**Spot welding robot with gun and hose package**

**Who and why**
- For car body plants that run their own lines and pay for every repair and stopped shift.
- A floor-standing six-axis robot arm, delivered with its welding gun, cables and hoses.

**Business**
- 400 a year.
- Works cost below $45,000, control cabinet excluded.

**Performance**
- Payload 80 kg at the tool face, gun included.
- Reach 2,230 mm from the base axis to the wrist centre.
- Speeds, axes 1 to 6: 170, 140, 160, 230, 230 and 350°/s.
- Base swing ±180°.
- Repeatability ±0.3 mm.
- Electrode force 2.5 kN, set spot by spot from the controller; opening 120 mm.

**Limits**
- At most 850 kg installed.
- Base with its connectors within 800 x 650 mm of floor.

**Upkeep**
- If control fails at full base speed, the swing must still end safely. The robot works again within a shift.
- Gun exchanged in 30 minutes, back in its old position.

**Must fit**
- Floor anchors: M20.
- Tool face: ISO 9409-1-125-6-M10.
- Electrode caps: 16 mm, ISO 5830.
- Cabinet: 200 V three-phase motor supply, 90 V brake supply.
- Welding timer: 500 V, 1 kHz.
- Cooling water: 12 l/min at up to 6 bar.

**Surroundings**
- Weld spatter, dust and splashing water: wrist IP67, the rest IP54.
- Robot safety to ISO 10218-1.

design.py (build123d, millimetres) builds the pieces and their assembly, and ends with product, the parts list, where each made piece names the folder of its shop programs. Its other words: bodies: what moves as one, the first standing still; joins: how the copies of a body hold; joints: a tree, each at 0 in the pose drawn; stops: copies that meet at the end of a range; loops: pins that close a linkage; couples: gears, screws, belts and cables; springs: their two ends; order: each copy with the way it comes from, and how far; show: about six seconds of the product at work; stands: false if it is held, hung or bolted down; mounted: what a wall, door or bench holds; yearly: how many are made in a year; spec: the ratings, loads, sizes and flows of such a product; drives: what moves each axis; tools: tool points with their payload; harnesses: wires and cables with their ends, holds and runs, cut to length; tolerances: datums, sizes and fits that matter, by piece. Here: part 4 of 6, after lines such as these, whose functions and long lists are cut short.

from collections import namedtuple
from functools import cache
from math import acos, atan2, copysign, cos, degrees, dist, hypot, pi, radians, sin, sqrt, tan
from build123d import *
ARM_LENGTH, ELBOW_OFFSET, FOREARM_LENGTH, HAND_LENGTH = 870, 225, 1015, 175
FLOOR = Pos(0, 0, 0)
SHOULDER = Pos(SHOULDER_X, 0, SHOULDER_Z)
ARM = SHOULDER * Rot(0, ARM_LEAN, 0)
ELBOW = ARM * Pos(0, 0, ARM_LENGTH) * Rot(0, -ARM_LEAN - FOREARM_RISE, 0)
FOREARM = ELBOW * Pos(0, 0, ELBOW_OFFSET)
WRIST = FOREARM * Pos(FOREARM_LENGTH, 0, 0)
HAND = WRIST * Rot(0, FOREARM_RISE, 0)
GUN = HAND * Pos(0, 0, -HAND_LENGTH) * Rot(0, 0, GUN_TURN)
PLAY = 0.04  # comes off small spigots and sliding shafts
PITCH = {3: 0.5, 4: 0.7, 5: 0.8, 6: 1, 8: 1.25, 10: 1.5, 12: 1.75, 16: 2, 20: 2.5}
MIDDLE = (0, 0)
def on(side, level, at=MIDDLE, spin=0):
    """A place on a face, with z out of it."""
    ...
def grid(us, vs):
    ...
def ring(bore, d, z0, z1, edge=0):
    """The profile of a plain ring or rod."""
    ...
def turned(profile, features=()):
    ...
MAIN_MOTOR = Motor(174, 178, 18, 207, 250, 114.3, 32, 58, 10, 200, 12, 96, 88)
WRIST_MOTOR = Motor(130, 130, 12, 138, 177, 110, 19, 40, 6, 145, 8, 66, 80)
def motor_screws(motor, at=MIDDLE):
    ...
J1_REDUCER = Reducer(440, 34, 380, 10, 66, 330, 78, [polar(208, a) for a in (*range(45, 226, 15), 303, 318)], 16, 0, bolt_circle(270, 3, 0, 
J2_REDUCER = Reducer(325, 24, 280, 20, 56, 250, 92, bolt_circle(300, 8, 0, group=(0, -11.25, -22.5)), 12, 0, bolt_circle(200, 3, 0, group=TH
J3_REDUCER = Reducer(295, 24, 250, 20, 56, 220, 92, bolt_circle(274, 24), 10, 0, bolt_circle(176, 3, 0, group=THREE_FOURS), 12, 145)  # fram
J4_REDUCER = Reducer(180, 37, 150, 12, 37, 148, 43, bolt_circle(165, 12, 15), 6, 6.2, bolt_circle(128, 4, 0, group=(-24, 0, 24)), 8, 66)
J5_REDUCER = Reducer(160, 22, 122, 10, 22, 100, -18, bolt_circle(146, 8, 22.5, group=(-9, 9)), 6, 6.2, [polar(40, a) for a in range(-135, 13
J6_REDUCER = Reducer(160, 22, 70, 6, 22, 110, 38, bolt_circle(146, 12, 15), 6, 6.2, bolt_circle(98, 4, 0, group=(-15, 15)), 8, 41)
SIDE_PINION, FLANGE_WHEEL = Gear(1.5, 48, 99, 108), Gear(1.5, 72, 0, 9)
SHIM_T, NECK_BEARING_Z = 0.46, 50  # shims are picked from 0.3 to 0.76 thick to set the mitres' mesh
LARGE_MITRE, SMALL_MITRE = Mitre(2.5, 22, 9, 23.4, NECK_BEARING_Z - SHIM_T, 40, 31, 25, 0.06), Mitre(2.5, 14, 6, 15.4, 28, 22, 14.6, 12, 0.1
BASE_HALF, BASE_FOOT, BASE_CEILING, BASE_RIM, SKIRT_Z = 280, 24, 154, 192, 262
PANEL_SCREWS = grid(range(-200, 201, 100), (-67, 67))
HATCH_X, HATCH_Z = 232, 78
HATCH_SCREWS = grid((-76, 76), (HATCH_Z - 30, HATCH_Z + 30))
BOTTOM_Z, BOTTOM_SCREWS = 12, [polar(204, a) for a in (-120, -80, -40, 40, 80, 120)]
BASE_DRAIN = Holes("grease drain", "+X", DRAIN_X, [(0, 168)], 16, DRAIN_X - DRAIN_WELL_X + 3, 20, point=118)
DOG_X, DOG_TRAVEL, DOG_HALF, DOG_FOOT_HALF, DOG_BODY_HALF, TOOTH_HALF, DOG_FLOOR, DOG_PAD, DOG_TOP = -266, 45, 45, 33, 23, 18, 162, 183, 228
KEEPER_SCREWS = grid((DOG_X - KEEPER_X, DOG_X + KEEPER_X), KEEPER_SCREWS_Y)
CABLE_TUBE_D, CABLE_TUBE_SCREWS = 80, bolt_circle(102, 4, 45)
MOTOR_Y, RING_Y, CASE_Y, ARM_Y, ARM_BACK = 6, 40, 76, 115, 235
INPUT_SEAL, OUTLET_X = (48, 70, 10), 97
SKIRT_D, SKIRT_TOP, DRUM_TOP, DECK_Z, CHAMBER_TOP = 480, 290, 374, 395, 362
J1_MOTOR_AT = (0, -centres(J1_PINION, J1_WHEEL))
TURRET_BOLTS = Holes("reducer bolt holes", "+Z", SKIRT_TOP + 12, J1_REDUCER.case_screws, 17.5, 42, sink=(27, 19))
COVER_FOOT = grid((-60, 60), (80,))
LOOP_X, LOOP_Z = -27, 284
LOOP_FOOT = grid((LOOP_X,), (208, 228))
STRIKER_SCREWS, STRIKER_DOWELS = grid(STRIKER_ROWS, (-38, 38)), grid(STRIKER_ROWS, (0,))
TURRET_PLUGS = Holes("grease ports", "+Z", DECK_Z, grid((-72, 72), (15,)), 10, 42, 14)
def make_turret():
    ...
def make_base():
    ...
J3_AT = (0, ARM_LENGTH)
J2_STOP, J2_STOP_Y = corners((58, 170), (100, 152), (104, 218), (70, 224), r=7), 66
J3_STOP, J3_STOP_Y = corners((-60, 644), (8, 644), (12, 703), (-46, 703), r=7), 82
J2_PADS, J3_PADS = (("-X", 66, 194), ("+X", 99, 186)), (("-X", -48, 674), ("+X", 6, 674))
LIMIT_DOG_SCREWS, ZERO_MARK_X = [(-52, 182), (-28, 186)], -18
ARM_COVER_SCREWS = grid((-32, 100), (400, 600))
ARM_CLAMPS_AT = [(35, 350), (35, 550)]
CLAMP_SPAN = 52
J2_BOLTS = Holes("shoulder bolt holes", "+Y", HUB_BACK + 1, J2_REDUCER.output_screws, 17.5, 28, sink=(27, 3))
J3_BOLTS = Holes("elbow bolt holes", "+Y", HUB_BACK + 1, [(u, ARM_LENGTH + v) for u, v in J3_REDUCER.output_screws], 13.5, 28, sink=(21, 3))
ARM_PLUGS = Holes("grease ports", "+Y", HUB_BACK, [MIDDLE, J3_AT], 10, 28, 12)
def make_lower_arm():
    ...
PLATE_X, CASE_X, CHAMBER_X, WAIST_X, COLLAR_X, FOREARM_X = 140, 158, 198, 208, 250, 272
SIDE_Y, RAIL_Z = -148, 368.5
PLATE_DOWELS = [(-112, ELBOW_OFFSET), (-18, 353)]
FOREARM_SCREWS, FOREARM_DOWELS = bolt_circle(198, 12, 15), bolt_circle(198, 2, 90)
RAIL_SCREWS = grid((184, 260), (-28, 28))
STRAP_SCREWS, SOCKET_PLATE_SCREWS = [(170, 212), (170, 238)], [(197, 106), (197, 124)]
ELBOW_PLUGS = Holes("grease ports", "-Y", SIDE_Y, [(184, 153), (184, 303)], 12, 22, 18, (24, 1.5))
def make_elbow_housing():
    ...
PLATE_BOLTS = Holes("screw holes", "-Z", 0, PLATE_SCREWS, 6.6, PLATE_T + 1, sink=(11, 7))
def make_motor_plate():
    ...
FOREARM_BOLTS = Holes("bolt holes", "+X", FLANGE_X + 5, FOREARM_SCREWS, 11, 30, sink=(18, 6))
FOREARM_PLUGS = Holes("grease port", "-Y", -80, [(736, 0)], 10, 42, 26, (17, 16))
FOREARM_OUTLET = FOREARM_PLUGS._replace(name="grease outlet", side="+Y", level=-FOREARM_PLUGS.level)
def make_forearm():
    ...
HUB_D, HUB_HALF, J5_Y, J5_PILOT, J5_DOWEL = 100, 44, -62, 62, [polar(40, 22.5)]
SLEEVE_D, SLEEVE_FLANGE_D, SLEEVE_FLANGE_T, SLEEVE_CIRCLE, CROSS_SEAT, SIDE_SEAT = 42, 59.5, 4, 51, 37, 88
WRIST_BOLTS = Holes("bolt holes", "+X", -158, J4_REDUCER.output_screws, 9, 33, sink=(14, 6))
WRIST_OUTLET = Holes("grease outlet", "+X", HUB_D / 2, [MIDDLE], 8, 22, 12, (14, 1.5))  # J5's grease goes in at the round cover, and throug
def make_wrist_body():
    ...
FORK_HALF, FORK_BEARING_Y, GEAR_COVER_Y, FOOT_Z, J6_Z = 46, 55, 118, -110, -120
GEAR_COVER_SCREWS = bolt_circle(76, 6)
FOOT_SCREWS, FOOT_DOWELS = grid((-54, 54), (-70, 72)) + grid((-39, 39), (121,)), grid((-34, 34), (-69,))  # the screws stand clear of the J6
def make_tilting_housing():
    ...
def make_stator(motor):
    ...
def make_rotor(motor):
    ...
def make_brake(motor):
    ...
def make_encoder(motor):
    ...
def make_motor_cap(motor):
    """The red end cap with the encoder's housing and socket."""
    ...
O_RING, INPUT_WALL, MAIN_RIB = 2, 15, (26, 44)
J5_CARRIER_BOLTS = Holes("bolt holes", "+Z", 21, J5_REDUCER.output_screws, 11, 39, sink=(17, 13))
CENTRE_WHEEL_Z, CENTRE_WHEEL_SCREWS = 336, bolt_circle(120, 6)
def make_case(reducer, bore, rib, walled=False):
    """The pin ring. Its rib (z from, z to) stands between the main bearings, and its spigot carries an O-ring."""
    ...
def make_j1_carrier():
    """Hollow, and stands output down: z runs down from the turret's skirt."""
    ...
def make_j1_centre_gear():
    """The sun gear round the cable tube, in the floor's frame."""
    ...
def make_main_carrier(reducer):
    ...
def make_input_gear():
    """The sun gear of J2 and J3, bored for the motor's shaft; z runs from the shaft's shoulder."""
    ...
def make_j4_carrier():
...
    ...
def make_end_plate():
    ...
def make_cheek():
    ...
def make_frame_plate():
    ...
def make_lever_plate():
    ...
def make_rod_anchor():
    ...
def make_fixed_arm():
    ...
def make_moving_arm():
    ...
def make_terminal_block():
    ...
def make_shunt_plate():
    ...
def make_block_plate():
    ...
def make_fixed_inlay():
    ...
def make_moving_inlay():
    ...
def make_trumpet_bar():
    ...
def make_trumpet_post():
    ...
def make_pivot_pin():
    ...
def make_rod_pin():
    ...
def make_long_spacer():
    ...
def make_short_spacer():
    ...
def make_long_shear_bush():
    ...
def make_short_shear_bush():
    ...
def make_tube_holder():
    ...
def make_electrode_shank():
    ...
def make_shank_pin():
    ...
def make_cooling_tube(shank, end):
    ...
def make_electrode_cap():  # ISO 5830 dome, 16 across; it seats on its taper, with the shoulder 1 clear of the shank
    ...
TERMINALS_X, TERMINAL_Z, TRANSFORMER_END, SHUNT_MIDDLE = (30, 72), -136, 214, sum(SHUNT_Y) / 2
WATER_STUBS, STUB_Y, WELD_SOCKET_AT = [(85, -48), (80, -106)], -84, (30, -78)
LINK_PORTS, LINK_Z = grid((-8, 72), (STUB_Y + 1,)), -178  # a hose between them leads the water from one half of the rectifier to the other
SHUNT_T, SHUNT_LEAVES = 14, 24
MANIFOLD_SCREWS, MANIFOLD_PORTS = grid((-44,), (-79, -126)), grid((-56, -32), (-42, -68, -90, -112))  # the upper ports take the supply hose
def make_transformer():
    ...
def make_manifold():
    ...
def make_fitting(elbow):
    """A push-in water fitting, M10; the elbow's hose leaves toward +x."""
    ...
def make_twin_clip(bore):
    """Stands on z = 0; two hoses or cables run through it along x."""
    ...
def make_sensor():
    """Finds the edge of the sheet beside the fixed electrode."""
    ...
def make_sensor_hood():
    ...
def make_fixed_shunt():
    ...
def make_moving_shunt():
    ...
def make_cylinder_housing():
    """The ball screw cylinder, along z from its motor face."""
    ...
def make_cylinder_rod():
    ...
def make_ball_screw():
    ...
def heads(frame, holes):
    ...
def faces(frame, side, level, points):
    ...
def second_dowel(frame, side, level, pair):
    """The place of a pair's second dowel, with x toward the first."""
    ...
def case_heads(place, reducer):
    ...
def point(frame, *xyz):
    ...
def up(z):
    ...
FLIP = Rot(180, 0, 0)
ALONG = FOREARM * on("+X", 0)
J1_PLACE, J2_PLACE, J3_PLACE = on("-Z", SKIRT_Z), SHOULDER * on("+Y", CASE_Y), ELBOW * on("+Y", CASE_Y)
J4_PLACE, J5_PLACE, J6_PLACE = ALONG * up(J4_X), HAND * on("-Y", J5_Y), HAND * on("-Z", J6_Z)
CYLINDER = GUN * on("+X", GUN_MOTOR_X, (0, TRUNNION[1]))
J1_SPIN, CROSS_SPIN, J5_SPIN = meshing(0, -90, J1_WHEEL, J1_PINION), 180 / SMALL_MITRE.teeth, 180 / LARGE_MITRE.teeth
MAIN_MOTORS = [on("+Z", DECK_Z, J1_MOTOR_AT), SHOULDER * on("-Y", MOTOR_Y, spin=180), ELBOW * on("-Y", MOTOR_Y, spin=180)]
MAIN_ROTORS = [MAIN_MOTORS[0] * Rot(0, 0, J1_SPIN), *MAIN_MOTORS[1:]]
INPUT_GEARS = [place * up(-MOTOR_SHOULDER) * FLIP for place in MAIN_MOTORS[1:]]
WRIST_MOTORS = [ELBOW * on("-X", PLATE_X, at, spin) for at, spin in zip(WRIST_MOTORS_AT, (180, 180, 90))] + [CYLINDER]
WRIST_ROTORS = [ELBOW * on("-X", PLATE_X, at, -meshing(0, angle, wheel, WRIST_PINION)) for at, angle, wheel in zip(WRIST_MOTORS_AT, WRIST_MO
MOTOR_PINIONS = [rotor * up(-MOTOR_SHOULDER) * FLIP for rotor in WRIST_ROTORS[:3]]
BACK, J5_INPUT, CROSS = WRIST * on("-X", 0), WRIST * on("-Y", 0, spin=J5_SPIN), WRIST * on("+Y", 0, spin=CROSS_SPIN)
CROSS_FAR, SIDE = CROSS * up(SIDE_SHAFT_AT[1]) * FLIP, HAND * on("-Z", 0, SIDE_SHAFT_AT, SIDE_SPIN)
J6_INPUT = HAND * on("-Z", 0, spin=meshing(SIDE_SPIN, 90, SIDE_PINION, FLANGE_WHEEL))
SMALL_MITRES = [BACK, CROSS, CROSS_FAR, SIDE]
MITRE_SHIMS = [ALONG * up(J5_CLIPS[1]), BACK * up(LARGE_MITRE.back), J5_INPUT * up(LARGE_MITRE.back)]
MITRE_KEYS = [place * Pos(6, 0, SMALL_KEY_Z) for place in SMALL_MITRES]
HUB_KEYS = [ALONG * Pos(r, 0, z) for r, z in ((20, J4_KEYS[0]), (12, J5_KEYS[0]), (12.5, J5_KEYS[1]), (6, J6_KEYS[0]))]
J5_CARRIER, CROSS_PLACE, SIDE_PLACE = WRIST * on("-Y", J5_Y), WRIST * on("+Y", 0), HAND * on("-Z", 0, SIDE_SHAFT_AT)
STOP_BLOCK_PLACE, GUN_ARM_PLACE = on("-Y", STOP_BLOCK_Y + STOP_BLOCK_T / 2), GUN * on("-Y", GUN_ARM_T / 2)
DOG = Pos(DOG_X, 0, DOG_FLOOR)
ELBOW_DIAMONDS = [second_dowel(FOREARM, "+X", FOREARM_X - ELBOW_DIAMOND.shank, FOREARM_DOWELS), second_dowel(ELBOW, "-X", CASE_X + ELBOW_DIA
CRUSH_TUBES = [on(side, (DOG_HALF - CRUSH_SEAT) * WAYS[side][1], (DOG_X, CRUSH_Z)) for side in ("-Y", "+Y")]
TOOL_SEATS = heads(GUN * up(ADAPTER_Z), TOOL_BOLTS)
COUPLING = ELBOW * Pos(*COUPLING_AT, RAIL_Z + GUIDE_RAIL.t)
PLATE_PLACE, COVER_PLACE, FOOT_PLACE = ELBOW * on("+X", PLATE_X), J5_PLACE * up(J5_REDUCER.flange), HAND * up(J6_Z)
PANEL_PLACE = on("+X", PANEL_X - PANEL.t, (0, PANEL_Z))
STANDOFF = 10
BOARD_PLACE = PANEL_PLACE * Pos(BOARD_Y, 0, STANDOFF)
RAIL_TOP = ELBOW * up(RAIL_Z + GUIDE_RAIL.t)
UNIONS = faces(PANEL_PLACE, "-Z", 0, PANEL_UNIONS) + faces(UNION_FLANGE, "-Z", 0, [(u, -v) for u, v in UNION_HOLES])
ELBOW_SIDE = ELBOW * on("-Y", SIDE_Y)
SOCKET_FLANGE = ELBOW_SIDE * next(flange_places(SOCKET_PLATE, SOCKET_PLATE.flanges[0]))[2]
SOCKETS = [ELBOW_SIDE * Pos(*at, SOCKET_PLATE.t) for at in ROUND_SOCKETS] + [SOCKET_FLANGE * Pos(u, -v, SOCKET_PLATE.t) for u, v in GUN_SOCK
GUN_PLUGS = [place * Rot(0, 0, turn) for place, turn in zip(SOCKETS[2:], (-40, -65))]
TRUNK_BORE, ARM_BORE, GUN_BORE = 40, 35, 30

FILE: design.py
CLAMPS = [on("-Y", COVER_Y - CABLE_COVER.t - CLAMP_HALF, TRUNK_CLAMPS_AT[1]), on("+Z", LOOP_Z + LOOP_BRACKET.t + CLAMP_HALF, LOOP_CLAMP_AT, -90), *faces(ARM, "+Y", ARM_BACK + 1 + CLAMP_HALF, ARM_CLAMPS_AT)]
GUN_CLAMP = GUN * Pos(*GUN_CLAMP_AT, BAR_T - DISC_T + CLAMP_HALF)
TRUNK_CLAMP = on("-Y", COVER_Y - CABLE_COVER.t - TRUNK_HALF, TRUNK_CLAMPS_AT[0])
BUFFERS = [ARM * on(side, x, (y + 14.5, z)) for y, pads in ((J2_STOP_Y, J2_PADS), (J3_STOP_Y, J3_PADS)) for side, x, z in pads]
ZERO_MARKS = [ARM * on("-Y", J3_STOP_Y, (ZERO_MARK_X, 693)), ELBOW * on("-Y", RING_Y, (ZERO_MARK_X, -158), 180)]
GUIDE = ELBOW * on("+X", 0, (0, GUIDE_Z))
POST = GUN * Pos(*FRONT_TRUMPET_AT, BAR_T - DISC_T) * Rot(0, 0, TRUMPET_TURN)
TRUMPET_CLAMPS = [ELBOW * Pos(*REAR_TRUMPET_AT, RAIL_Z + GUIDE_RAIL.t), POST * up(POST_HEIGHT)]
TRUMPETS = [place * on("+X", 0, (0, TRUMPET_RISE)) for place in TRUMPET_CLAMPS]
WEAR_RINGS = [ELBOW * Plane(at, z_dir=heading).location for at, heading in (((820, -112, 290), (1, 0.2, 0.05)), ((900, -60, 312), (1, 1.2, 0.4)), ((940, 30, 338), (1, 2, 0.1)),
                                                                             ((990, 134, 318), (1, 1.2, -0.7)), ((1062, 168, 258), (1, 0, -0.9)))]
SHANKS = [GUN * Pos(FIXED_SHANK[0], 0, FIXED_SHANK[1]), GUN * Pos(MOVING_SHANK[0], 0, MOVING_SHANK[1]) * Rot(0, 0, 180)]
BLOCKS = [GUN * on("-Y", -GUN_ARM_T / 2, (FIXED_BLOCK_X, BLOCK_Z)), GUN * on("-Y", -GUN_ARM_T / 2, (MOVING_BLOCK_X, BLOCK_Z), 180)]
BLOCK_PLATES = [block * up(BLOCK_LENGTH) for block in BLOCKS]
SHUNT_PLATES = faces(GUN, "-Z", TERMINAL_Z - SHUNT_T, grid(TERMINALS_X, (SHUNT_MIDDLE,))) + [block * on("+X", BLOCK_HALF + SHUNT_T, (0, BLOCK_LENGTH - SHUNT_HALF)) for block in BLOCKS]
BLOCK_WASHERS = [seat for place in BLOCK_PLATES for seat in faces(place, "+Z", BLOCK_PLATE.t, BLOCK_SCREWS)]
SHUNT_WASHERS = [seat for place in SHUNT_PLATES for seat in faces(place, "+Z", SHUNT_PLATE.t, PAD_SCREWS)]
*HOSE_CLIPS, CABLE_CLIP = [block * on("-X", -BLOCK_HALF, CLIP_AT) for block in BLOCKS] + faces(GUN, "-Y", -FRAME_OUT, FRAME_CLIPS_AT)
SENSOR = GUN * on("-Y", -GUN_ARM_T / 2)
FITTINGS = [GUN * on("-Y", -GUN_ARM_T / 2, at, spin) for at, spin in zip(FIXED_PORTS + MOVING_PORTS, FITTING_SPINS)]
FITTING_MOUTHS, STUBS = [place * on("+X", 20, (0, 15)) for place in FITTINGS], [GUN * on("+X", x + 9, (STUB_Y, z)) for x, z in WATER_STUBS] + faces(GUN, "-Z", LINK_Z, LINK_PORTS)


def both_sides(level, points):
    return faces(GUN, "-Y", -level, points) + faces(GUN, "+Y", level, points)


def clamp_heads(clamps, floor=CLAMP_FLOOR):
    return [place for clamp in clamps for place in faces(clamp, "+Z", floor, grid((-CLAMP_SPAN / 2, CLAMP_SPAN / 2), (0,)))]


# Socket cap screws, class 12.9 (8.8 where they are plated), all fitted with thread locker: body, thread, length and the places of their heads
SCREWS = {
    "Cable tube screw": ("base", 6, 16, faces(FLOOR, "+Z", TUBE_FLANGE, CABLE_TUBE_SCREWS)),
    "J1 carrier screw": ("base", 16, 110, faces(J1_PLACE, "-Z", -5, J1_REDUCER.output_screws)),
    "Panel screw": ("base", 6, 16, faces(PANEL_PLACE, "-Z", 0, PANEL_SCREWS)),
    "Bottom cover screw": ("base", 6, 16, faces(FLOOR, "-Z", BOTTOM_Z - GLIDE_LINER.t - BOTTOM_COVER.t, BOTTOM_SCREWS)),
    "Hatch screw": ("base", 6, 12, faces(FLOOR, "+X", HATCH_X + HATCH.t, HATCH_SCREWS)),
    "Keeper screw": ("base", 10, 30, faces(FLOOR, "+Z", DOG_PAD + DOG_KEEPER.t, KEEPER_SCREWS)),
    "Socket screw": ("base", 4, 8, faces(PANEL_PLACE, "-Z", -4, SOCKET_SCREWS + BATTERY_SCREWS)),
    "Harness bracket screw": ("base", 4, 8, faces(PANEL_PLACE, "+Z", PANEL.t + HARNESS_BRACKET.t, BRACKET_SCREWS)),
    "Earth screw": ("base", 4, 6, faces(PANEL_PLACE, "+Z", PANEL.t + 1.3, [EARTH_AT])),
    "Board screw": ("base", 3, 6, faces(BOARD_PLACE, "+Z", BOARD_T, BOARD_HOLES)),
    "Centre wheel screw": ("J1 centre", 6, 25, heads(up(CENTRE_WHEEL_Z), CENTRE_WHEEL_BOLTS)),
    "Turret screw": ("turret", 16, 50, heads(FLOOR, TURRET_BOLTS)),
    "Stop block screw": ("turret", 12, 40, heads(STOP_BLOCK_PLACE, STOP_BLOCK_BOLTS)),
    "Striker screw": ("turret", 12, 35, heads(J1_PLACE, STRIKER_BOLTS)),
    "J1 pinion screw": ("J1 rotor", 8, 25, [on("-Z", J1_PINION_Z - 4, J1_MOTOR_AT)]),
    "J1 motor screw": ("turret", 12, 35, faces(MAIN_MOTORS[0], "+Z", MAIN_MOTOR.flange, motor_screws(MAIN_MOTOR))),
    "J2 motor screw": ("turret", 12, 35, faces(MAIN_MOTORS[1], "+Z", MAIN_MOTOR.flange, motor_screws(MAIN_MOTOR))),
    "J3 motor screw": ("elbow", 12, 35, faces(MAIN_MOTORS[2], "+Z", MAIN_MOTOR.flange, motor_screws(MAIN_MOTOR))),
    "J2 input screw": ("J2 rotor", 8, 100, [INPUT_GEARS[0] * up(139)]),
    "J3 input screw": ("J3 rotor", 8, 100, [INPUT_GEARS[1] * up(139)]),
    **{f"J{4 + k} pinion screw": (f"J{4 + k} rotor", 8, 25, [place * up(PINION_LENGTH + PINION_WASHER_T)]) for k, place in enumerate(MOTOR_PINIONS)},
    "J2 case screw": ("turret", 12, 45, case_heads(J2_PLACE, J2_REDUCER)),
    "J3 case screw": ("elbow", 10, 45, case_heads(J3_PLACE, J3_REDUCER)),
    "Shoulder screw": ("lower arm", 16, 45, heads(ARM, J2_BOLTS)),
    "Elbow screw": ("lower arm", 12, 45, heads(ARM, J3_BOLTS)),
    "Cable cover screw": ("turret", 8, 16, faces(FLOOR, "+Z", DECK_Z + CABLE_COVER.t, COVER_FOOT)),
    "Loop bracket screw": ("turret", 8, 16, faces(FLOOR, "+Z", LOOP_Z + LOOP_BRACKET.t, LOOP_FOOT)),
    "Trunk clamp screw": ("turret", 6, 40, clamp_heads([TRUNK_CLAMP], TRUNK_FLOOR)),
    "Cover clamp screw": ("turret", 6, 40, clamp_heads(CLAMPS[:1])),
    "Loop clamp screw": ("turret", 6, 35, clamp_heads(CLAMPS[1:2])),
    "Arm clamp screw": ("lower arm", 6, 40, clamp_heads(CLAMPS[2:])),
    "Arm cover screw": ("lower arm", 6, 12, faces(ARM, "+Y", ARM_BACK + 1 + ARM_COVER.t, ARM_COVER_SCREWS)),
    "Motor plate screw": ("elbow", 6, 25, heads(PLATE_PLACE, PLATE_BOLTS)),
    "Wrist motor screw": ("elbow", 8, 25, [place for motor in WRIST_MOTORS[:3] for place in faces(motor, "+Z", WRIST_MOTOR.flange, motor_screws(WRIST_MOTOR))]),
    "Forearm screw": ("elbow", 10, 45, heads(FOREARM, FOREARM_BOLTS)),
    "J4 case screw": ("elbow", 6, 40, case_heads(J4_PLACE, J4_REDUCER)),
    "Bracket screw": ("elbow", 6, 12, faces(ELBOW_SIDE, "+Z", SOCKET_PLATE.t, STRAP_SCREWS + SOCKET_PLATE_SCREWS)),
    "Rail screw": ("elbow", 8, 20, faces(ELBOW, "+Z", RAIL_Z + GUIDE_RAIL.t, RAIL_SCREWS)),
    "Coupling screw": ("elbow", 5, 12, faces(COUPLING, "+Z", COUPLING_FOOT, COUPLING_SCREWS)),
    "Union bracket screw": ("elbow", 5, 12, faces(RAIL_TOP, "+Z", UNION_BRACKET.t, UNION_BRACKET_SCREWS)),
    "Guide cap screw": ("elbow", 6, 20, faces(ELBOW, "-Z", RAIL_Z, REAR_CAP_SCREWS + FRONT_CAP_SCREWS)),
    "Guide tube screw": ("elbow", 6, 8, heads(GUIDE, REAR_CAP.cuts[-1]) + heads(GUIDE, FRONT_CAP.cuts[-1])),
    "Rear trumpet screw": ("elbow", 10, 30, faces(ELBOW, "-Z", RAIL_Z, [REAR_TRUMPET_AT])),
    "Wrist screw": ("wrist", 8, 35, heads(WRIST, WRIST_BOLTS)),
    "J5 carrier screw": ("wrist", 10, 40, heads(J5_CARRIER, J5_CARRIER_BOLTS)),
    "Cross sleeve screw": ("wrist", 4, 12, heads(CROSS_PLACE, CROSS_BOLTS)),
    "Side sleeve screw": ("hand", 4, 12, heads(SIDE_PLACE, SIDE_BOLTS)),
    "J5 case screw": ("hand", 6, 30, case_heads(J5_PLACE, J5_REDUCER)),
    "Wrist cover screw": ("hand", 4, 12, heads(COVER_PLACE, COVER_BOLTS)),
    "Gear cover screw": ("hand", 4, 16, faces(HAND, "+Y", GEAR_COVER_Y + GEAR_COVER_SHEET.t, GEAR_COVER_SCREWS)),
    "Foot screw": ("hand", 8, 20, heads(FOOT_PLACE, FOOT_BOLTS)),
    "J6 case screw": ("hand", 6, 25, case_heads(J6_PLACE, J6_REDUCER)),
    "Flange screw": ("gun", 8, 20, heads(GUN, FLANGE_BOLTS)),
    "Tool screw": ("gun", 10, 30, [place * up(CERAMIC_T + TOOL_WASHER_T) for place in TOOL_SEATS]),
    "Gun screw": ("gun", 10, 25, heads(GUN * up(ADAPTER_Z), GUN_BOLTS)),
    "Upper cheek screw": ("gun", 8, 25, heads(GUN * up(TOP_Z), TOP_BOLTS)),
    "Lower cheek screw": ("gun", 8, 25, both_sides(CAGE_HALF + CHEEK_T, CHEEK_SCREWS)),
    "Upper end screw": ("gun", 6, 25, heads(GUN * on("-X", CAGE_X), END_BOLTS)[::2]),
    "Lower end screw": ("gun", 6, 25, heads(GUN * on("-X", CAGE_X), END_BOLTS)[1::2]),
    "Gun motor screw": ("gun cylinder", 8, 25, faces(CYLINDER, "+Z", WRIST_MOTOR.flange, motor_screws(WRIST_MOTOR))),
    "Frame screw": ("gun", 8, 25, heads(GUN * up(FRAME_Z), FRAME_BOLTS)),
    "Transformer screw": ("gun", 8, 25, heads(GUN * up(FRAME_Z), TRANSFORMER_BOLTS)),
    "Manifold screw": ("gun", 6, 30, faces(GUN, "+X", TRANSFORMER_END + 20, MANIFOLD_SCREWS)),
    "Frame bolt": ("gun", 12, 160, faces(GUN, "-Y", -FRAME_OUT - WASHER_T, FIXED_BOLTS + ANCHOR_BOLTS)),
    "Lever bolt": ("gun lever", 12, 130, faces(GUN, "-Y", -LEVER_Y - LEVER_T - WASHER_T, MOVING_BOLTS)),
    "Fixed block screw": ("gun", 8, 130, [place * up(SPRING_WASHER_T) for place in BLOCK_WASHERS[:2]]),
    "Moving block screw": ("gun lever", 8, 130, [place * up(SPRING_WASHER_T) for place in BLOCK_WASHERS[2:]]),
    "Shunt screw": ("gun", 8, 40, [place * up(SPRING_WASHER_T) for place in SHUNT_WASHERS[:6]]),
    "Moving shunt screw": ("gun lever", 8, 40, [place * up(SPRING_WASHER_T) for place in SHUNT_WASHERS[6:]]),
    "Fixed pinch screw": ("gun", 8, 35, faces(GUN_ARM_PLACE, "+Z", GUN_ARM_T, pinch_bolts(FIXED_SHANK, FIXED_END).points)),
    "Moving pinch screw": ("gun lever", 8, 35, faces(GUN_ARM_PLACE, "+Z", GUN_ARM_T, pinch_bolts(MOVING_SHANK, MOVING_END).points)),
    "Fixed clip screw": ("gun", 5, 25, [HOSE_CLIPS[0] * up(16)]),
    "Frame clip screw": ("gun", 5, 25, [HOSE_CLIPS[2] * up(16), CABLE_CLIP * up(16)]),
    "Moving clip screw": ("gun lever", 5, 25, [HOSE_CLIPS[1] * up(16)]),
    "Sensor screw": ("gun", 4, 30, faces(SENSOR, "+Z", SENSOR_T - 4.5, SENSOR_SCREWS)),
    "Gun clamp screw": ("gun", 6, 40, clamp_heads([GUN_CLAMP])),
    "Bar screw": ("gun", 8, 35, heads(GUN * up(-DISC_T), TRUMPET_BAR.cuts[0])),
    "Front trumpet screw": ("gun", 10, 90, heads(GUN * up(-DISC_T), TRUMPET_BAR.cuts[1])),
    "Post screw": ("gun", 5, 10, heads(POST, POST_THREADS)),
}
PLATED_SCREWS = ("Gun screw", "Upper end screw", "Lower end screw", "Lower cheek screw", "Fixed block screw", "Moving block screw", "Shunt screw", "Moving shunt screw", "Post screw")
SET_SCREWS = {
    "Base plug": ("base", 16, 16, heads(FLOOR, BASE_DRAIN)),
    "Turret plug": ("turret", 10, 10, faces(FLOOR, "+Z", DECK_Z, TURRET_PLUGS.points)),
    "Arm plug": ("lower arm", 10, 10, heads(ARM, ARM_PLUGS)),
    "J2 outlet plug": ("turret", 10, 10, faces(SHOULDER, "-Y", MOTOR_Y, [(OUTLET_X, 0)])),
    "J3 outlet plug": ("elbow", 10, 10, faces(ELBOW, "-Y", MOTOR_Y, [(OUTLET_X, 0)])),
    "Elbow plug": ("elbow", 12, 12, heads(ELBOW, ELBOW_PLUGS)),
    "Forearm plug": ("elbow", 10, 10, [place * up(3) for place in heads(FOREARM, FOREARM_PLUGS) + heads(FOREARM, FOREARM_OUTLET)]),
    "Cover plug": ("hand", 8, 8, heads(COVER_PLACE, COVER_PLUG)),
    "J5 outlet plug": ("wrist", 8, 8, heads(WRIST, WRIST_OUTLET)),
    "J6 inlet plug": ("hand", 8, 8, faces(HAND, "+Y", GEAR_COVER_Y + GEAR_COVER_SHEET.t, [MIDDLE])),
    "J6 outlet plug": ("hand", 8, 8, heads(FOOT_PLACE, FOOT_OUTLET)),
}


def screws(name):
    _, d, length, places = (SCREWS | SET_SCREWS)[name]
    return [place * (make_screw if name in SCREWS else make_set_screw)(d, length) for place in places]


def spigot_ring(place, reducer):
    return place * up(-reducer.spigot_length / 2) * make_o_ring(reducer.spigot - 3.5)


if __name__ == "__main__":
    main_stator, main_rotor, main_brake, main_encoder, main_cap = (make(MAIN_MOTOR) for make in (make_stator, make_rotor, make_brake, make_encoder, make_motor_cap))
    small_stator, small_rotor, small_brake, small_encoder, small_cap = (make(WRIST_MOTOR) for make in (make_stator, make_rotor, make_brake, make_encoder, make_motor_cap))
    input_gear, large_mitre, small_mitre, shim, pinion_washer = make_input_gear(), make_large_mitre(), make_small_mitre(), make_shim(), turned(ring(8.4, 23, 0, PINION_WASHER_T))
    tool_bush, tool_washer, ceramic_washer = make_tool_bush(), turned(ring(10.5, 18, 0, TOOL_WASHER_T)), turned(ring(10.5, 20, 0, CERAMIC_T))
    arm_insulator, dog_point_screw, pull_dowel = make_arm_insulator(), make_shank_pin(), make_pull_dowel()
    shunt_plate, block_plate, spring_washer = make_shunt_plate(), make_block_plate(), turned(ring(8.4, 18, 0, SPRING_WASHER_T))

    cable_guide, mitre_shim, crush_tube, dog_keeper, water_union, zero_mark = make_cable_guide(), make_mitre_shim(), make_crush_tube(), make_dog_keeper(), make_water_union(), make_zero_mark()
    round_socket, gun_plug, standoff, buffer = make_round_socket(), make_gun_plug(), turned(ring(3, 4.2, 0, STANDOFF)), make_buffer()
    trunk_clamp, cable_clamp, gun_clamp = make_clamp_half(TRUNK_BORE, TRUNK_HALF, TRUNK_FLOOR), *(make_clamp_half(bore, CLAMP_HALF, CLAMP_FLOOR) for bore in (ARM_BORE, GUN_BORE))
    trumpet, trumpet_clamp, wear_ring = make_trumpet(), make_trumpet_clamp(), make_wear_ring()
    cheek, frame_plate, lever_plate, terminal_block = make_cheek(), make_frame_plate(), make_lever_plate(), make_terminal_block()
    long_spacer, short_spacer, shank, electrode_cap, tube_holder = make_long_spacer(), make_short_spacer(), make_electrode_shank(), make_electrode_cap(), make_tube_holder()
    long_shear_bush, short_shear_bush, washer, shank_o_ring = make_long_shear_bush(), make_short_shear_bush(), turned(ring(13, 37, 0, WASHER_T)), make_o_ring(SHANK_O_RING)
    bush = turned([(12.53, -LEVER_T), (15, -LEVER_T, 0.4), (15, 0), (18, 0), (18, 0.9), (12.53, 0.9)])
    elbow_fitting, straight_fitting, hose_clip = make_fitting(True), make_fitting(False), make_twin_clip(HOSE_D)
    assembly = Compound(children=[
        FLOOR * make_base(),  # Base-1
        FLOOR * make_turret(),  # Turret-1
        ARM * make_lower_arm(),  # Lower arm-1
        ELBOW * make_elbow_housing(),  # Elbow housing-1
        PLATE_PLACE * make_motor_plate(),  # Motor plate-1
        FOREARM * make_forearm(),  # Forearm-1
        WRIST * make_wrist_body(),  # Wrist body-1
        HAND * make_tilting_housing(),  # Tilting housing-1
        COVER_PLACE * make_wrist_cover(),  # Wrist cover-1
        HAND * on("-Y", GEAR_COVER_Y + GEAR_COVER_SHEET.t) * make_gear_cover(),  # Gear cover-1
        FOOT_PLACE * make_foot_plate(),  # Foot plate-1
        GUN * make_tool_flange(),  # Tool flange-1
        *[place * main_stator for place in MAIN_MOTORS],  # Main stator
        *[place * main_rotor for place in MAIN_ROTORS],  # Main rotor
        *[place * main_brake for place in MAIN_MOTORS],  # Main brake
        *[place * main_encoder for place in MAIN_MOTORS],  # Main encoder
        *[place * main_cap for place in MAIN_MOTORS],  # Main motor cap
        *[place * small_stator for place in WRIST_MOTORS],  # Small stator
        *[place * small_rotor for place in WRIST_ROTORS],  # Small rotor
        *[place * small_brake for place in WRIST_MOTORS],  # Small brake
        *[place * small_encoder for place in WRIST_MOTORS],  # Small encoder
        *[place * small_cap for place in WRIST_MOTORS],  # Small motor cap
        J1_PLACE * make_case(J1_REDUCER, 344, (12, 44)),  # J1 case-1
        J1_PLACE * make_j1_carrier(),  # J1 carrier-1
        FLOOR * make_j1_centre_gear(),  # J1 input gear-1
        J2_PLACE * make_case(J2_REDUCER, J2_REDUCER.spigot - 24, MAIN_RIB, True),  # J2 case-1
        ARM * on("+Y", CASE_Y) * make_main_carrier(J2_REDUCER),  # J2 carrier-1
        INPUT_GEARS[0] * input_gear,  # J2 input gear-1
        J3_PLACE * make_case(J3_REDUCER, J3_REDUCER.spigot - 24, MAIN_RIB, True),  # J3 case-1
        ARM * on("+Y", CASE_Y, J3_AT) * make_main_carrier(J3_REDUCER),  # J3 carrier-1
        INPUT_GEARS[1] * input_gear,  # J3 input gear-1
        J4_PLACE * make_case(J4_REDUCER, 136, (4, 24)),  # J4 case-1
        J4_PLACE * make_j4_carrier(),  # J4 carrier-1
        J4_PLACE * make_j4_input_gear(),  # J4 input gear-1
        J5_PLACE * make_case(J5_REDUCER, 112, (2, 12)),  # J5 case-1
        J5_CARRIER * make_j5_carrier(),  # J5 carrier-1
        J5_INPUT * up(-J5_Y) * make_j5_input_shaft(),  # J5 input gear-1
        J6_PLACE * make_case(J6_REDUCER, 60, (4, 14)),  # J6 case-1
        GUN * on("-Z", HAND_LENGTH + J6_Z) * make_j6_carrier(),  # J6 carrier-1
        J6_INPUT * up(-J6_Z) * make_j6_input_shaft(),  # J6 input gear-1
        spigot_ring(J1_PLACE, J1_REDUCER),  # J1 O-ring-1
        spigot_ring(J2_PLACE, J2_REDUCER),  # J2 O-ring-1
        spigot_ring(J3_PLACE, J3_REDUCER),  # J3 O-ring-1
        spigot_ring(J4_PLACE, J4_REDUCER),  # J4 O-ring-1
        spigot_ring(J5_PLACE, J5_REDUCER),  # J5 O-ring-1
        spigot_ring(J6_PLACE, J6_REDUCER),  # J6 O-ring-1
        up(TUBE_O_RING_Z) * make_o_ring(CABLE_TUBE_D - 3.5),  # Tube O-ring-1
        FLOOR * make_cable_tube(),  # Cable tube-1
        *[on(side, z) * cable_guide for side, z in zip(("-Z", "+Z"), TUBE_ENDS)],  # Cable guide
        up(CENTRE_WHEEL_Z) * make_centre_wheel(),  # Centre wheel-1
        on("+Z", J1_PINION_Z, J1_MOTOR_AT, J1_SPIN) * make_j1_pinion(),  # J1 pinion-1
        on("-Z", J1_PINION_Z, J1_MOTOR_AT) * make_end_washer(),  # End washer-1
        MOTOR_PINIONS[0] * make_j4_pinion(),  # J4 pinion-1
        MOTOR_PINIONS[1] * make_j5_pinion(),  # J5 pinion-1
        MOTOR_PINIONS[2] * make_j6_pinion(),  # J6 pinion-1
        *[place * up(PINION_LENGTH) * pinion_washer for place in MOTOR_PINIONS],  # Pinion washer
        ALONG * up(WHEELS_X[0]) * make_j4_wheel(),  # J4 wheel-1
        ALONG * up(WHEELS_X[1]) * make_j5_wheel(),  # J5 wheel-1
        ALONG * up(WHEELS_X[2]) * make_j6_wheel(),  # J6 wheel-1
        ALONG * make_j4_shaft(),  # J4 shaft-1
        ALONG * make_j5_shaft(),  # J5 shaft-1
        ALONG * make_j6_shaft(),  # J6 shaft-1
        BACK * make_j5_sleeve(),  # J5 sleeve-1
        CROSS_PLACE * make_cross_sleeve(),  # Cross sleeve-1
        CROSS * make_cross_shaft(),  # Cross shaft-1
        SIDE_PLACE * make_side_sleeve(),  # Side sleeve-1
        *[place * shim for place in (CROSS_PLACE * up(CROSS_SEAT), SIDE_PLACE * up(SIDE_SEAT) * Rot(0, 0, 22.5))],  # Shim
        SIDE * make_side_shaft(),  # Side shaft-1
        J6_INPUT * up(SIDE_PINION.start) * make_flange_wheel(),  # Flange wheel-1
        *[place * large_mitre for place in (BACK, J5_INPUT)],  # Large mitre
        *[place * mitre_shim for place in MITRE_SHIMS],  # Mitre shim
        *[place * small_mitre for place in SMALL_MITRES],  # Small mitre
        *[place * make_key(MITRE_KEY) for place in MITRE_KEYS],  # Mitre key
        *[place * make_key(HUB_KEY) for place in HUB_KEYS],  # Hub key
        ALONG * Pos(20, 0, J4_KEYS[1]) * make_key(ROLL_KEY),  # Roll key-1
        *[place * up(SMALL_MITRE.front) * FLIP * make_circlip(12) for place in SMALL_MITRES],  # Circlip 12
        GUN * on("+Y", ANCHOR_T / 2, ROD_PIN) * make_circlip(12),  # Circlip 12-5
        ALONG * up(J6_CLIP) * make_circlip(12),  # Circlip 12-6
        ALONG * up(J5_CLIPS[0]) * FLIP * make_circlip(24),  # Circlip 24-1
        *[place * make_circlip(25) for place in (ALONG * up(J5_CLIPS[1]) * FLIP, ALONG * up(J5_CLIPS[2]), GUN * on("+Y", FRAME_OUT, PIVOT))],  # Circlip 25
        *[place * make_circlip(40) for place in (ALONG * up(J4_CLIPS[0]) * FLIP, ALONG * up(J4_CLIPS[1]))],  # Circlip 40
        *[place * make_centre_bearing_ring(False) for place in (up(232), up(CHAMBER_TOP + 2))],  # Centre bearing inner
        *[place * make_centre_bearing_ring(True) for place in (up(232), up(CHAMBER_TOP + 2))],  # Centre bearing outer
        ALONG * up(J4_CLIPS[1] - 12) * make_bearing_ring("6908", False),  # Roll bearing inner-1
        ALONG * up(J4_CLIPS[1] - 12) * make_bearing_ring("6908", True),  # Roll bearing outer-1
        ALONG * up(J4_CLIPS[1] - 12) * FLIP * make_bore_circlip(),  # Bore circlip-1
        ALONG * up(146) * make_bearing_ring("6001", False),  # Tail bearing inner-1
        ALONG * up(146) * make_bearing_ring("6001", True),  # Tail bearing outer-1
        *[place * make_bearing_ring("6005", False) for place in (BACK * up(NECK_BEARING_Z), BACK * up(181))],  # Neck bearing inner
        *[place * make_bearing_ring("6005", True) for place in (BACK * up(NECK_BEARING_Z), BACK * up(181))],  # Neck bearing outer
        BACK * up(SMALL_MITRE.back) * make_bearing_ring("6801", False),  # Nose bearing inner-1
        BACK * up(SMALL_MITRE.back) * make_bearing_ring("6801", True),  # Nose bearing outer-1
        *[place * make_bearing_ring("6201", False) for place in (CROSS * up(SMALL_MITRE.back), CROSS_FAR * up(SMALL_MITRE.back))],  # Cross bearing inner
        *[place * make_bearing_ring("6201", True) for place in (CROSS * up(SMALL_MITRE.back), CROSS_FAR * up(SMALL_MITRE.back))],  # Cross bearing outer
        *[place * make_bearing_ring("6001", False) for place in (SIDE * up(SMALL_MITRE.back), SIDE * up(89))],  # Side bearing inner
        *[place * make_bearing_ring("6001", True) for place in (SIDE * up(SMALL_MITRE.back), SIDE * up(89))],  # Side bearing outer
        CROSS_PLACE * up(FORK_BEARING_Y) * make_bearing_ring("6908", False),  # Fork bearing inner-1
        CROSS_PLACE * up(FORK_BEARING_Y) * make_bearing_ring("6908", True),  # Fork bearing outer-1
        ALONG * up(NEEDLE_X) * turned(ring(25 + PLAY, 32, 0, 12)),  # Needle bearing-1
        ALONG * up(STEADY_X) * turned(ring(12 + PLAY, STEADY_D, 0, STEADY_LENGTH, 0.3)),  # Steady bearing-1
        ALONG * up(NEEDLE_SEAL_X) * make_needle_seal(),  # Needle seal-1
        BACK * up(NECK_SEAL_Z) * FLIP * make_lip_seal(25, 42, 7),  # Neck seal-1
        CROSS_PLACE * up(RIB_SEAL_Z) * make_lip_seal(17, 28, 7),  # Rib seal-1
        PANEL_PLACE * Pos(*EARTH_AT, PANEL.t) * turned(ring(4.3, 8, 0, 0.5)),  # Earth lock washer-1
        on("-Z", DECK_Z) * make_lip_seal(CABLE_TUBE_D, 100, 10),  # Tube seal-1
        on("-Z", DECK_Z - 8, J1_MOTOR_AT) * make_lip_seal(*PINION_SEAL),  # Pinion seal-1
        *[frame * on("+Y", MOTOR_Y + 8) * make_lip_seal(*INPUT_SEAL) for frame in (SHOULDER, ELBOW)],  # Input seal
        *[place * make_lip_seal(40, 56, 8) for place in (ALONG * up(241) * FLIP, ALONG * up(719))],  # Shaft seal
        HAND * on("+Y", FORK_HALF + 1) * make_lip_seal(SLEEVE_D, 62, 7),  # Cross seal-1
        *[place * make_dowel(8, 20) for place in faces(FOREARM, "+X", FOREARM_X - 11, FOREARM_DOWELS[:1]) + faces(ELBOW, "+X", CASE_X - 9, PLATE_DOWELS[:1]) + faces(WRIST, "-Y", 11 - HUB_HALF, J5_DOWEL)],  # Dowel
        *[place * make_diamond_dowel(ELBOW_DIAMOND) for place in ELBOW_DIAMONDS],  # Diamond dowel
        *[place * pull_dowel for place in both_sides(CAGE_HALF - 10, CHEEK_DOWELS) + faces(GUN, "+Z", TOP_Z - 10, TOP_DOWELS)],  # Cheek dowel
        GUN * on("+Z", TOP_Z, LANDING_DOWELS[0]) * make_dowel(10, 28),  # Landing dowel-1
        second_dowel(GUN, "+Z", TOP_Z, LANDING_DOWELS) * make_diamond_dowel(LANDING_DIAMOND),  # Landing diamond dowel-1
        HAND * on("+Z", FOOT_Z - FOOT_DIAMOND.head, FOOT_DOWELS[0]) * make_dowel(6, 16),  # Foot dowel-1
        second_dowel(HAND, "-Z", FOOT_Z + FOOT_DIAMOND.shank, FOOT_DOWELS) * make_diamond_dowel(FOOT_DIAMOND),  # Foot diamond dowel-1
        GUN * Pos(*TOOL_DOWEL[0], ADAPTER_Z + 0.2) * make_dowel(10, 24),  # Tool dowel-1
        *[place * buffer for place in BUFFERS],  # Buffer
        STOP_BLOCK_PLACE * make_stop_block(),  # Stop block-1
        J1_PLACE * make_striker(),  # Striker-1
        *[place * make_dowel(16, 30) for place in faces(FLOOR, "+Z", SKIRT_Z - 15, STRIKER_DOWELS)],  # Striker dowel
        DOG * make_stop_dog(),  # Stop dog-1
        *[place * crush_tube for place in CRUSH_TUBES],  # Crush tube
        *[on("+Z", DOG_PAD, (DOG_X, 0), spin) * dog_keeper for spin in (0, 180)],  # Dog keeper
        *[place * zero_mark for place in ZERO_MARKS],  # Zero mark
        up(BOTTOM_Z - GLIDE_LINER.t) * make_glide_liner(),  # Glide liner-1
        up(BOTTOM_Z - GLIDE_LINER.t - BOTTOM_COVER.t) * make_bottom_cover(),  # Bottom cover-1
        on("+X", HATCH_X) * make_hatch(),  # Hatch-1
        PANEL_PLACE * make_connector_panel(),  # Connector panel-1
        PANEL_PLACE * on("-Z", 0, (PANEL_SOCKETS[0], 0)) * make_panel_socket(SOCKET_SPANS[0]),  # Supply socket-1
        PANEL_PLACE * on("-Z", 0, (PANEL_SOCKETS[1], 0)) * make_panel_socket(SOCKET_SPANS[1]),  # Power socket-1
        PANEL_PLACE * on("-Z", 0, (PANEL_SOCKETS[2], 0)) * make_panel_socket(SOCKET_SPANS[2]),  # Wrist socket-1
        PANEL_PLACE * on("-Z", 0, (PANEL_SOCKETS[3], 0)) * make_panel_socket(SOCKET_SPANS[3]),  # Signal socket-1
        *[place * water_union for place in UNIONS],  # Water union
        PANEL_PLACE * on("-Z", 0, (BOARD_Y, 0)) * make_battery_box(),  # Battery box-1
        *[place * standoff for place in faces(BOARD_PLACE, "+Z", -STANDOFF, BOARD_HOLES)],  # Standoff
        PANEL_PLACE * up(PANEL.t) * make_harness_bracket(),  # Harness bracket-1
        BOARD_PLACE * make_encoder_board(),  # Encoder board-1
        on("-Y", COVER_Y) * make_cable_cover(),  # Cable cover-1
        up(LOOP_Z) * make_loop_bracket(),  # Loop bracket-1
        ARM * on("-Y", ARM_BACK + 1 + ARM_COVER_RISE + ARM_COVER.t) * make_arm_cover(),  # Arm cover-1
        *[TRUNK_CLAMP * half * trunk_clamp for half in (FLIP, FLOOR)],  # Trunk clamp
        *[place * half * cable_clamp for half in (FLIP, FLOOR) for place in CLAMPS],  # Cable clamp
        *[GUN_CLAMP * half * gun_clamp for half in (FLIP, FLOOR)],  # Gun clamp
        ELBOW_SIDE * make_sleeve_strap(),  # Sleeve strap-1
        ELBOW_SIDE * make_socket_plate(),  # Socket plate-1
        *[place * round_socket for place in SOCKETS],  # Round socket
        *[place * up(-sheet.t) * FLIP * make_nut(20, 24, 5) for places, sheet in ((SOCKETS, SOCKET_PLATE), (UNIONS[:2], PANEL), (UNIONS[2:], UNION_BRACKET)) for place in places],  # Socket nut
        SOCKET_FLANGE * Pos(BLANK_AT[0], -BLANK_AT[1], SOCKET_PLATE.t) * make_blanking_plug(),  # Blanking plug-1
        *[place * gun_plug for place in GUN_PLUGS],  # Gun plug
        ELBOW * up(RAIL_Z) * make_guide_rail(),  # Guide rail-1
        COUPLING * make_coupling_socket(),  # Coupling socket-1
        COUPLING * make_coupling_plug(),  # Coupling plug-1
        RAIL_TOP * make_union_bracket(),  # Union bracket-1
        GUIDE * make_guide_tube(),  # Guide tube-1
        GUIDE * make_stop_sleeve(),  # Stop sleeve-1
        GUIDE * make_rear_cap(),  # Rear cap-1
        GUIDE * make_front_cap(),  # Front cap-1
        GUIDE * up(GUIDE_REAR) * make_spring_collar(),  # Spring collar-1
        GUIDE * up(GUIDE_REAR + COLLAR_LENGTH) * make_return_spring(),  # Return spring-1
        *[place * trumpet_clamp for place in TRUMPET_CLAMPS],  # Trumpet clamp
        *[place * trumpet for place in TRUMPETS],  # Trumpet
        *[place * wear_ring for place in WEAR_RINGS],  # Wear ring
        GUN * up(-DISC_T) * make_trumpet_bar(),  # Trumpet bar-1
        POST * make_trumpet_post(),  # Trumpet post-1
        GUN * up(-DISC_T) * make_insulating_disc(),  # Insulating disc-1
        *[place * tool_bush for place in TOOL_SEATS],  # Tool bush
        *[place * ceramic_washer for place in TOOL_SEATS],  # Ceramic washer
        *[place * up(CERAMIC_T) * tool_washer for place in TOOL_SEATS],  # Tool washer
        GUN * up(ADAPTER_Z) * make_adapter_plate(),  # Adapter plate-1
        GUN * up(TOP_Z) * make_top_plate(),  # Top plate-1
        GUN * up(FRAME_Z) * make_cradle(),  # Cradle-1
        GUN * on("-X", CAGE_X) * make_end_plate(),  # End plate-1
        *[place * cheek for place in (GUN * on("-Y", -CAGE_HALF, (CHEEK_X, 0)), GUN * on("+Y", CAGE_HALF, (CHEEK_X, 0), 180))],  # Cheek
        GUN * make_transformer(),  # Transformer-1
        GUN * on("+X", TRANSFORMER_END) * make_manifold(),  # Manifold-1

        *[GUN * on("-Y", y) * frame_plate for y in (-FRAME_Y, FRAME_OUT)],  # Frame plate
        *[GUN * on("-Y", y) * lever_plate for y in (-LEVER_Y, LEVER_Y + LEVER_T)],  # Lever plate
        *[place * bush for place in both_sides(LEVER_Y + LEVER_T, [PIVOT, TRUNNION])],  # Bush
        GUN * on("-Y", ANCHOR_T / 2) * make_rod_anchor(),  # Rod anchor-1
        GUN_ARM_PLACE * make_fixed_arm(),  # Fixed arm-1
        GUN_ARM_PLACE * make_moving_arm(),  # Moving arm-1
        GUN_ARM_PLACE * up(GUN_ARM_T - INLAY_T) * make_fixed_inlay(),  # Fixed inlay-1
        GUN_ARM_PLACE * up(GUN_ARM_T - INLAY_T) * make_moving_inlay(),  # Moving inlay-1
        *[place * arm_insulator for bolts in (FIXED_BOLTS, ANCHOR_BOLTS, MOVING_BOLTS) for place in both_sides(GUN_ARM_T / 2, bolts)],  # Arm insulator
        *[place * long_spacer for place in both_sides(GUN_ARM_T / 2, FIXED_BOLTS + ANCHOR_BOLTS)],  # Long spacer
        *[place * short_spacer for place in both_sides(GUN_ARM_T / 2, MOVING_BOLTS)],  # Short spacer
        *[place * make_nut(12, 18, 10.8) for place in faces(GUN, "+Y", FRAME_OUT + WASHER_T, FIXED_BOLTS + ANCHOR_BOLTS) + faces(GUN, "+Y", LEVER_Y + LEVER_T + WASHER_T, MOVING_BOLTS)],  # Nut
        *[place * washer for place in both_sides(FRAME_OUT, FIXED_BOLTS + ANCHOR_BOLTS) + both_sides(LEVER_Y + LEVER_T, MOVING_BOLTS)],  # Washer
        *[place * long_shear_bush for place in faces(GUN, "+Y", 0, FIXED_BOLTS + ANCHOR_BOLTS)],  # Long shear bush
        *[place * short_shear_bush for place in faces(GUN, "+Y", 0, MOVING_BOLTS)],  # Short shear bush
        *[place * make_nut(6, 10, 5.2) for place in faces(FLOOR, "+Y", COVER_Y, COVER_CLAMP_SCREWS)],  # Clamp nut
        GUN * on("+Y", -FRAME_OUT, PIVOT) * make_pivot_pin(),  # Pivot pin-1
        GUN * on("+Y", -ANCHOR_T / 2, ROD_PIN) * make_rod_pin(),  # Rod pin-1
        CYLINDER * make_cylinder_housing(),  # Cylinder housing-1
        CYLINDER * make_cylinder_rod(),  # Cylinder rod-1
        CYLINDER * make_ball_screw(),  # Ball screw-1
        *[place * shank for place in SHANKS],  # Electrode shank
        *[place * dog_point_screw for place in faces(GUN_ARM_PLACE, "+Z", GUN_ARM_T + 0.5, shank_pin(FIXED_SHANK) + shank_pin(MOVING_SHANK))],  # Shank pin
        *[place * up(SHANK_O_RING_SEAT / 2) * shank_o_ring for place in SHANKS],  # Shank O-ring
        *[GUN * Pos(x, 0, z + COOLING_TUBE_TOP) * tube_holder for (x, _), z in ((FIXED_SHANK, FIXED_END), (MOVING_SHANK, MOVING_END))],  # Tube holder
        SHANKS[0] * make_cooling_tube(FIXED_SHANK, FIXED_END),  # Long cooling tube-1
        SHANKS[1] * make_cooling_tube(MOVING_SHANK, MOVING_END),  # Short cooling tube-1
        *[place * on("+X", SHANK_BEND + SHANK_NOSE, (0, -SHANK_DROP)) * electrode_cap for place in SHANKS],  # Electrode cap
        *[place * terminal_block for place in BLOCKS],  # Terminal block
        GUN * make_fixed_shunt(),  # Fixed shunt-1
        GUN * make_moving_shunt(),  # Moving shunt-1
        *[place * shunt_plate for place in SHUNT_PLATES],  # Shunt plate
        *[place * block_plate for place in BLOCK_PLATES],  # Block plate
        *[place * spring_washer for place in BLOCK_WASHERS + SHUNT_WASHERS],  # Conical washer
        *[place * elbow_fitting for place in FITTINGS],  # Elbow fitting
        *[place * straight_fitting for place in STUBS],  # Straight fitting
        *[place * hose_clip for place in HOSE_CLIPS],  # Hose clip
        CABLE_CLIP * make_twin_clip(SENSOR_CABLE_D),  # Cable clip-1
        SENSOR * make_sensor(),  # Sensor-1
        SENSOR * make_sensor_hood(),  # Sensor hood-1
        *screws("Cable tube screw"),  # Cable tube screw
        *screws("J1 carrier screw"),  # J1 carrier screw
        *screws("Panel screw"),  # Panel screw
        *screws("Bottom cover screw"),  # Bottom cover screw
        *screws("Socket screw"),  # Socket screw
        *screws("Harness bracket screw"),  # Harness bracket screw
        *screws("Earth screw"),  # Earth screw
        *screws("Board screw"),  # Board screw
        *screws("Centre wheel screw"),  # Centre wheel screw
        *screws("Turret screw"),  # Turret screw
        *screws("J1 pinion screw"),  # J1 pinion screw
        *screws("J1 motor screw"),  # J1 motor screw
        *screws("J2 motor screw"),  # J2 motor screw
        *screws("J3 motor screw"),  # J3 motor screw
        *screws("J2 input screw"),  # J2 input screw
        *screws("J3 input screw"),  # J3 input screw
        *screws("J2 case screw"),  # J2 case screw
        *screws("J3 case screw"),  # J3 case screw
        *screws("Shoulder screw"),  # Shoulder screw
        *screws("Elbow screw"),  # Elbow screw
        *screws("Cable cover screw"),  # Cable cover screw
        *screws("Loop bracket screw"),  # Loop bracket screw
        *screws("Trunk clamp screw"),  # Trunk clamp screw
        *screws("Cover clamp screw"),  # Cover clamp screw
        *screws("Loop clamp screw"),  # Loop clamp screw
        *screws("Arm clamp screw"),  # Arm clamp screw
        *screws("Arm cover screw"),  # Arm cover screw
        *screws("Motor plate screw"),  # Motor plate screw
        *screws("Wrist motor screw"),  # Wrist motor screw
        *screws("Forearm screw"),  # Forearm screw
        *screws("J4 case screw"),  # J4 case screw
        *screws("Bracket screw"),  # Bracket screw
        *screws("Rail screw"),  # Rail screw
        *screws("Guide cap screw"),  # Guide cap screw
        *screws("Guide tube screw"),  # Guide tube screw
        *screws("Rear trumpet screw"),  # Rear trumpet screw
        *screws("Wrist screw"),  # Wrist screw
        *screws("J5 carrier screw"),  # J5 carrier screw
        *screws("J5 case screw"),  # J5 case screw
        *screws("Wrist cover screw"),  # Wrist cover screw
        *screws("Gear cover screw"),  # Gear cover screw
        *screws("Foot screw"),  # Foot screw
        *screws("J6 case screw"),  # J6 case screw
        *screws("Flange screw"),  # Flange screw
        *screws("Tool screw"),  # Tool screw
        *screws("Gun screw"),  # Gun screw
        *screws("Post screw"),  # Post screw
        *screws("Upper cheek screw"),  # Upper cheek screw
        *screws("Lower cheek screw"),  # Lower cheek screw
        *screws("Upper end screw"),  # Upper end screw
        *screws("Lower end screw"),  # Lower end screw
        *screws("Gun motor screw"),  # Gun motor screw
        *screws("Frame screw"),  # Frame screw
        *screws("Transformer screw"),  # Transformer screw
        *screws("Manifold screw"),  # Manifold screw
        *screws("Frame bolt"),  # Frame bolt
        *screws("Lever bolt"),  # Lever bolt
        *screws("Fixed block screw"),  # Fixed block screw
        *screws("Moving block screw"),  # Moving block screw
        *screws("Shunt screw"),  # Shunt screw
        *screws("Moving shunt screw"),  # Moving shunt screw
        *screws("Fixed clip screw"),  # Fixed clip screw
        *screws("Frame clip screw"),  # Frame clip screw
        *screws("Moving clip screw"),  # Moving clip screw
        *screws("Sensor screw"),  # Sensor screw
        *screws("Gun clamp screw"),  # Gun clamp screw
        *screws("Bar screw"),  # Bar screw
        *screws("Front trumpet screw"),  # Front trumpet screw
        *screws("Base plug"),  # Base plug
        *screws("Turret plug"),  # Turret plug
        *screws("Arm plug"),  # Arm plug
        *screws("J2 outlet plug"),  # J2 outlet plug
        *screws("J3 outlet plug"),  # J3 outlet plug
        *screws("Elbow plug"),  # Elbow plug
        *screws("Forearm plug"),  # Forearm plug
        *screws("Cover plug"),  # Cover plug
        *screws("J5 outlet plug"),  # J5 outlet plug
        *screws("J6 inlet plug"),  # J6 inlet plug
        *screws("J6 outlet plug"),  # J6 outlet plug
        *screws("Cross sleeve screw"),  # Cross sleeve screw
        *screws("Side sleeve screw"),  # Side sleeve screw
        *screws("Fixed pinch screw"),  # Fixed pinch screw
        *screws("Moving pinch screw"),  # Moving pinch screw
        *screws("J4 pinion screw"),  # J4 pinion screw
        *screws("J5 pinion screw"),  # J5 pinion screw
        *screws("J6 pinion screw"),  # J6 pinion screw
        *screws("Keeper screw"),  # Keeper screw
        *screws("Stop block screw"),  # Stop block screw
        *screws("Coupling screw"),  # Coupling screw
        *screws("Union bracket screw"),  # Union bracket screw
        *screws("Striker screw"),  # Striker screw
        *screws("Hatch screw"),  # Hatch screw
    ])


# ---------------------------------------------------------------- the product
def copies(names):
    """Copies from a list such as "Base, Key-2, Dowel-1..4, Panel screw"; a screw's bare name means all of them."""
    found = []
    for name in names.split(", "):
        piece, _, numbers = name.rpartition("-")
        if numbers[0].isdigit() and piece:
            first, _, last = numbers.partition("..")
            found += [f"{piece}-{k}" for k in range(int(first), int(last or first) + 1)]
        else:
            found += [f"{name}-{k + 1}" for k in range(len((SCREWS | SET_SCREWS).get(name, [[0]])[-1]))]
    return found


def motor_case(size, k):
    return ", ".join(f"{size} {part}-{k}" for part in ("stator", "brake", "encoder", "motor cap"))


def motor(size, k):
    return f"{motor_case(size, k)}, {size} rotor-{k}"


def bearing(name, k=1):
    return f"{name} bearing inner-{k}, {name} bearing outer-{k}"


def made(material, finish, names):
    return {name: {"folder": name.lower().replace(" ", "_"), "material": material, "finish": finish} for name in names.split(", ")}


def bought(name, finish, grams, material="steel", **more):
    return {"bought": name, "finish": finish, "grams": grams, "material": material, **more}


def threads(side, level, points, d, depth):
    return [{"male": False, "d": d, "pitch": PITCH[d], "from": point(on(side, level, at)), "to": point(on(side, level, at), 0, 0, -depth)} for at in points]


def motor_pieces(size, name, sizes, grams):
    finishes = {"stator": "black paint", "rotor": "steel", "brake": "blackened steel", "encoder": "dark green plastic", "motor cap": "#c4202c plastic"}
    pieces = {f"{size} {part}": bought(name, finish, weight) for (part, finish), weight in zip(finishes.items(), grams)}
    pieces[f"{size} motor cap"]["material"] = pieces[f"{size} encoder"]["material"] = "PA6"
    pieces[f"{size} rotor"]["threads"] = threads("-Z", -sizes.shaft_length, [MIDDLE], 8, 24)
    return pieces


def reducer_pieces(joint, reducer, kind, finish, grams, output_depth=0, case_threads=(), input_threads=()):
    name = f"{kind}, ratio {reducer.ratio}, with main bearings and input gear"
    return {f"{joint} case": bought(name, finish, grams[0], threads=list(case_threads)),
            f"{joint} carrier": bought(name, "blackened steel", grams[1], threads=threads("+Z", reducer.output, reducer.output_screws * bool(output_depth), reducer.output_screw, output_depth)),
            f"{joint} input gear": bought(name, "steel", grams[2], threads=list(input_threads)),
            f"{joint} O-ring": {"bought": f"ORING {reducer.spigot - 3.5}x{O_RING}"}}


YELLOW = "#f2cc1e paint"
GUN_CYLINDER = "electric ball screw cylinder 12 kN, lead 5, stroke 58, with trunnions"
SUPPLY_INSERT = "3 x 100 A 690 V in three modules, and 12 x 10 A in the fourth"
BEARING_SIZES = {"Centre": "6820", "Roll": "6908", "Tail": "6001", "Neck": "6005", "Nose": "6801", "Cross": "6201", "Fork": "6908", "Side": "6001"}
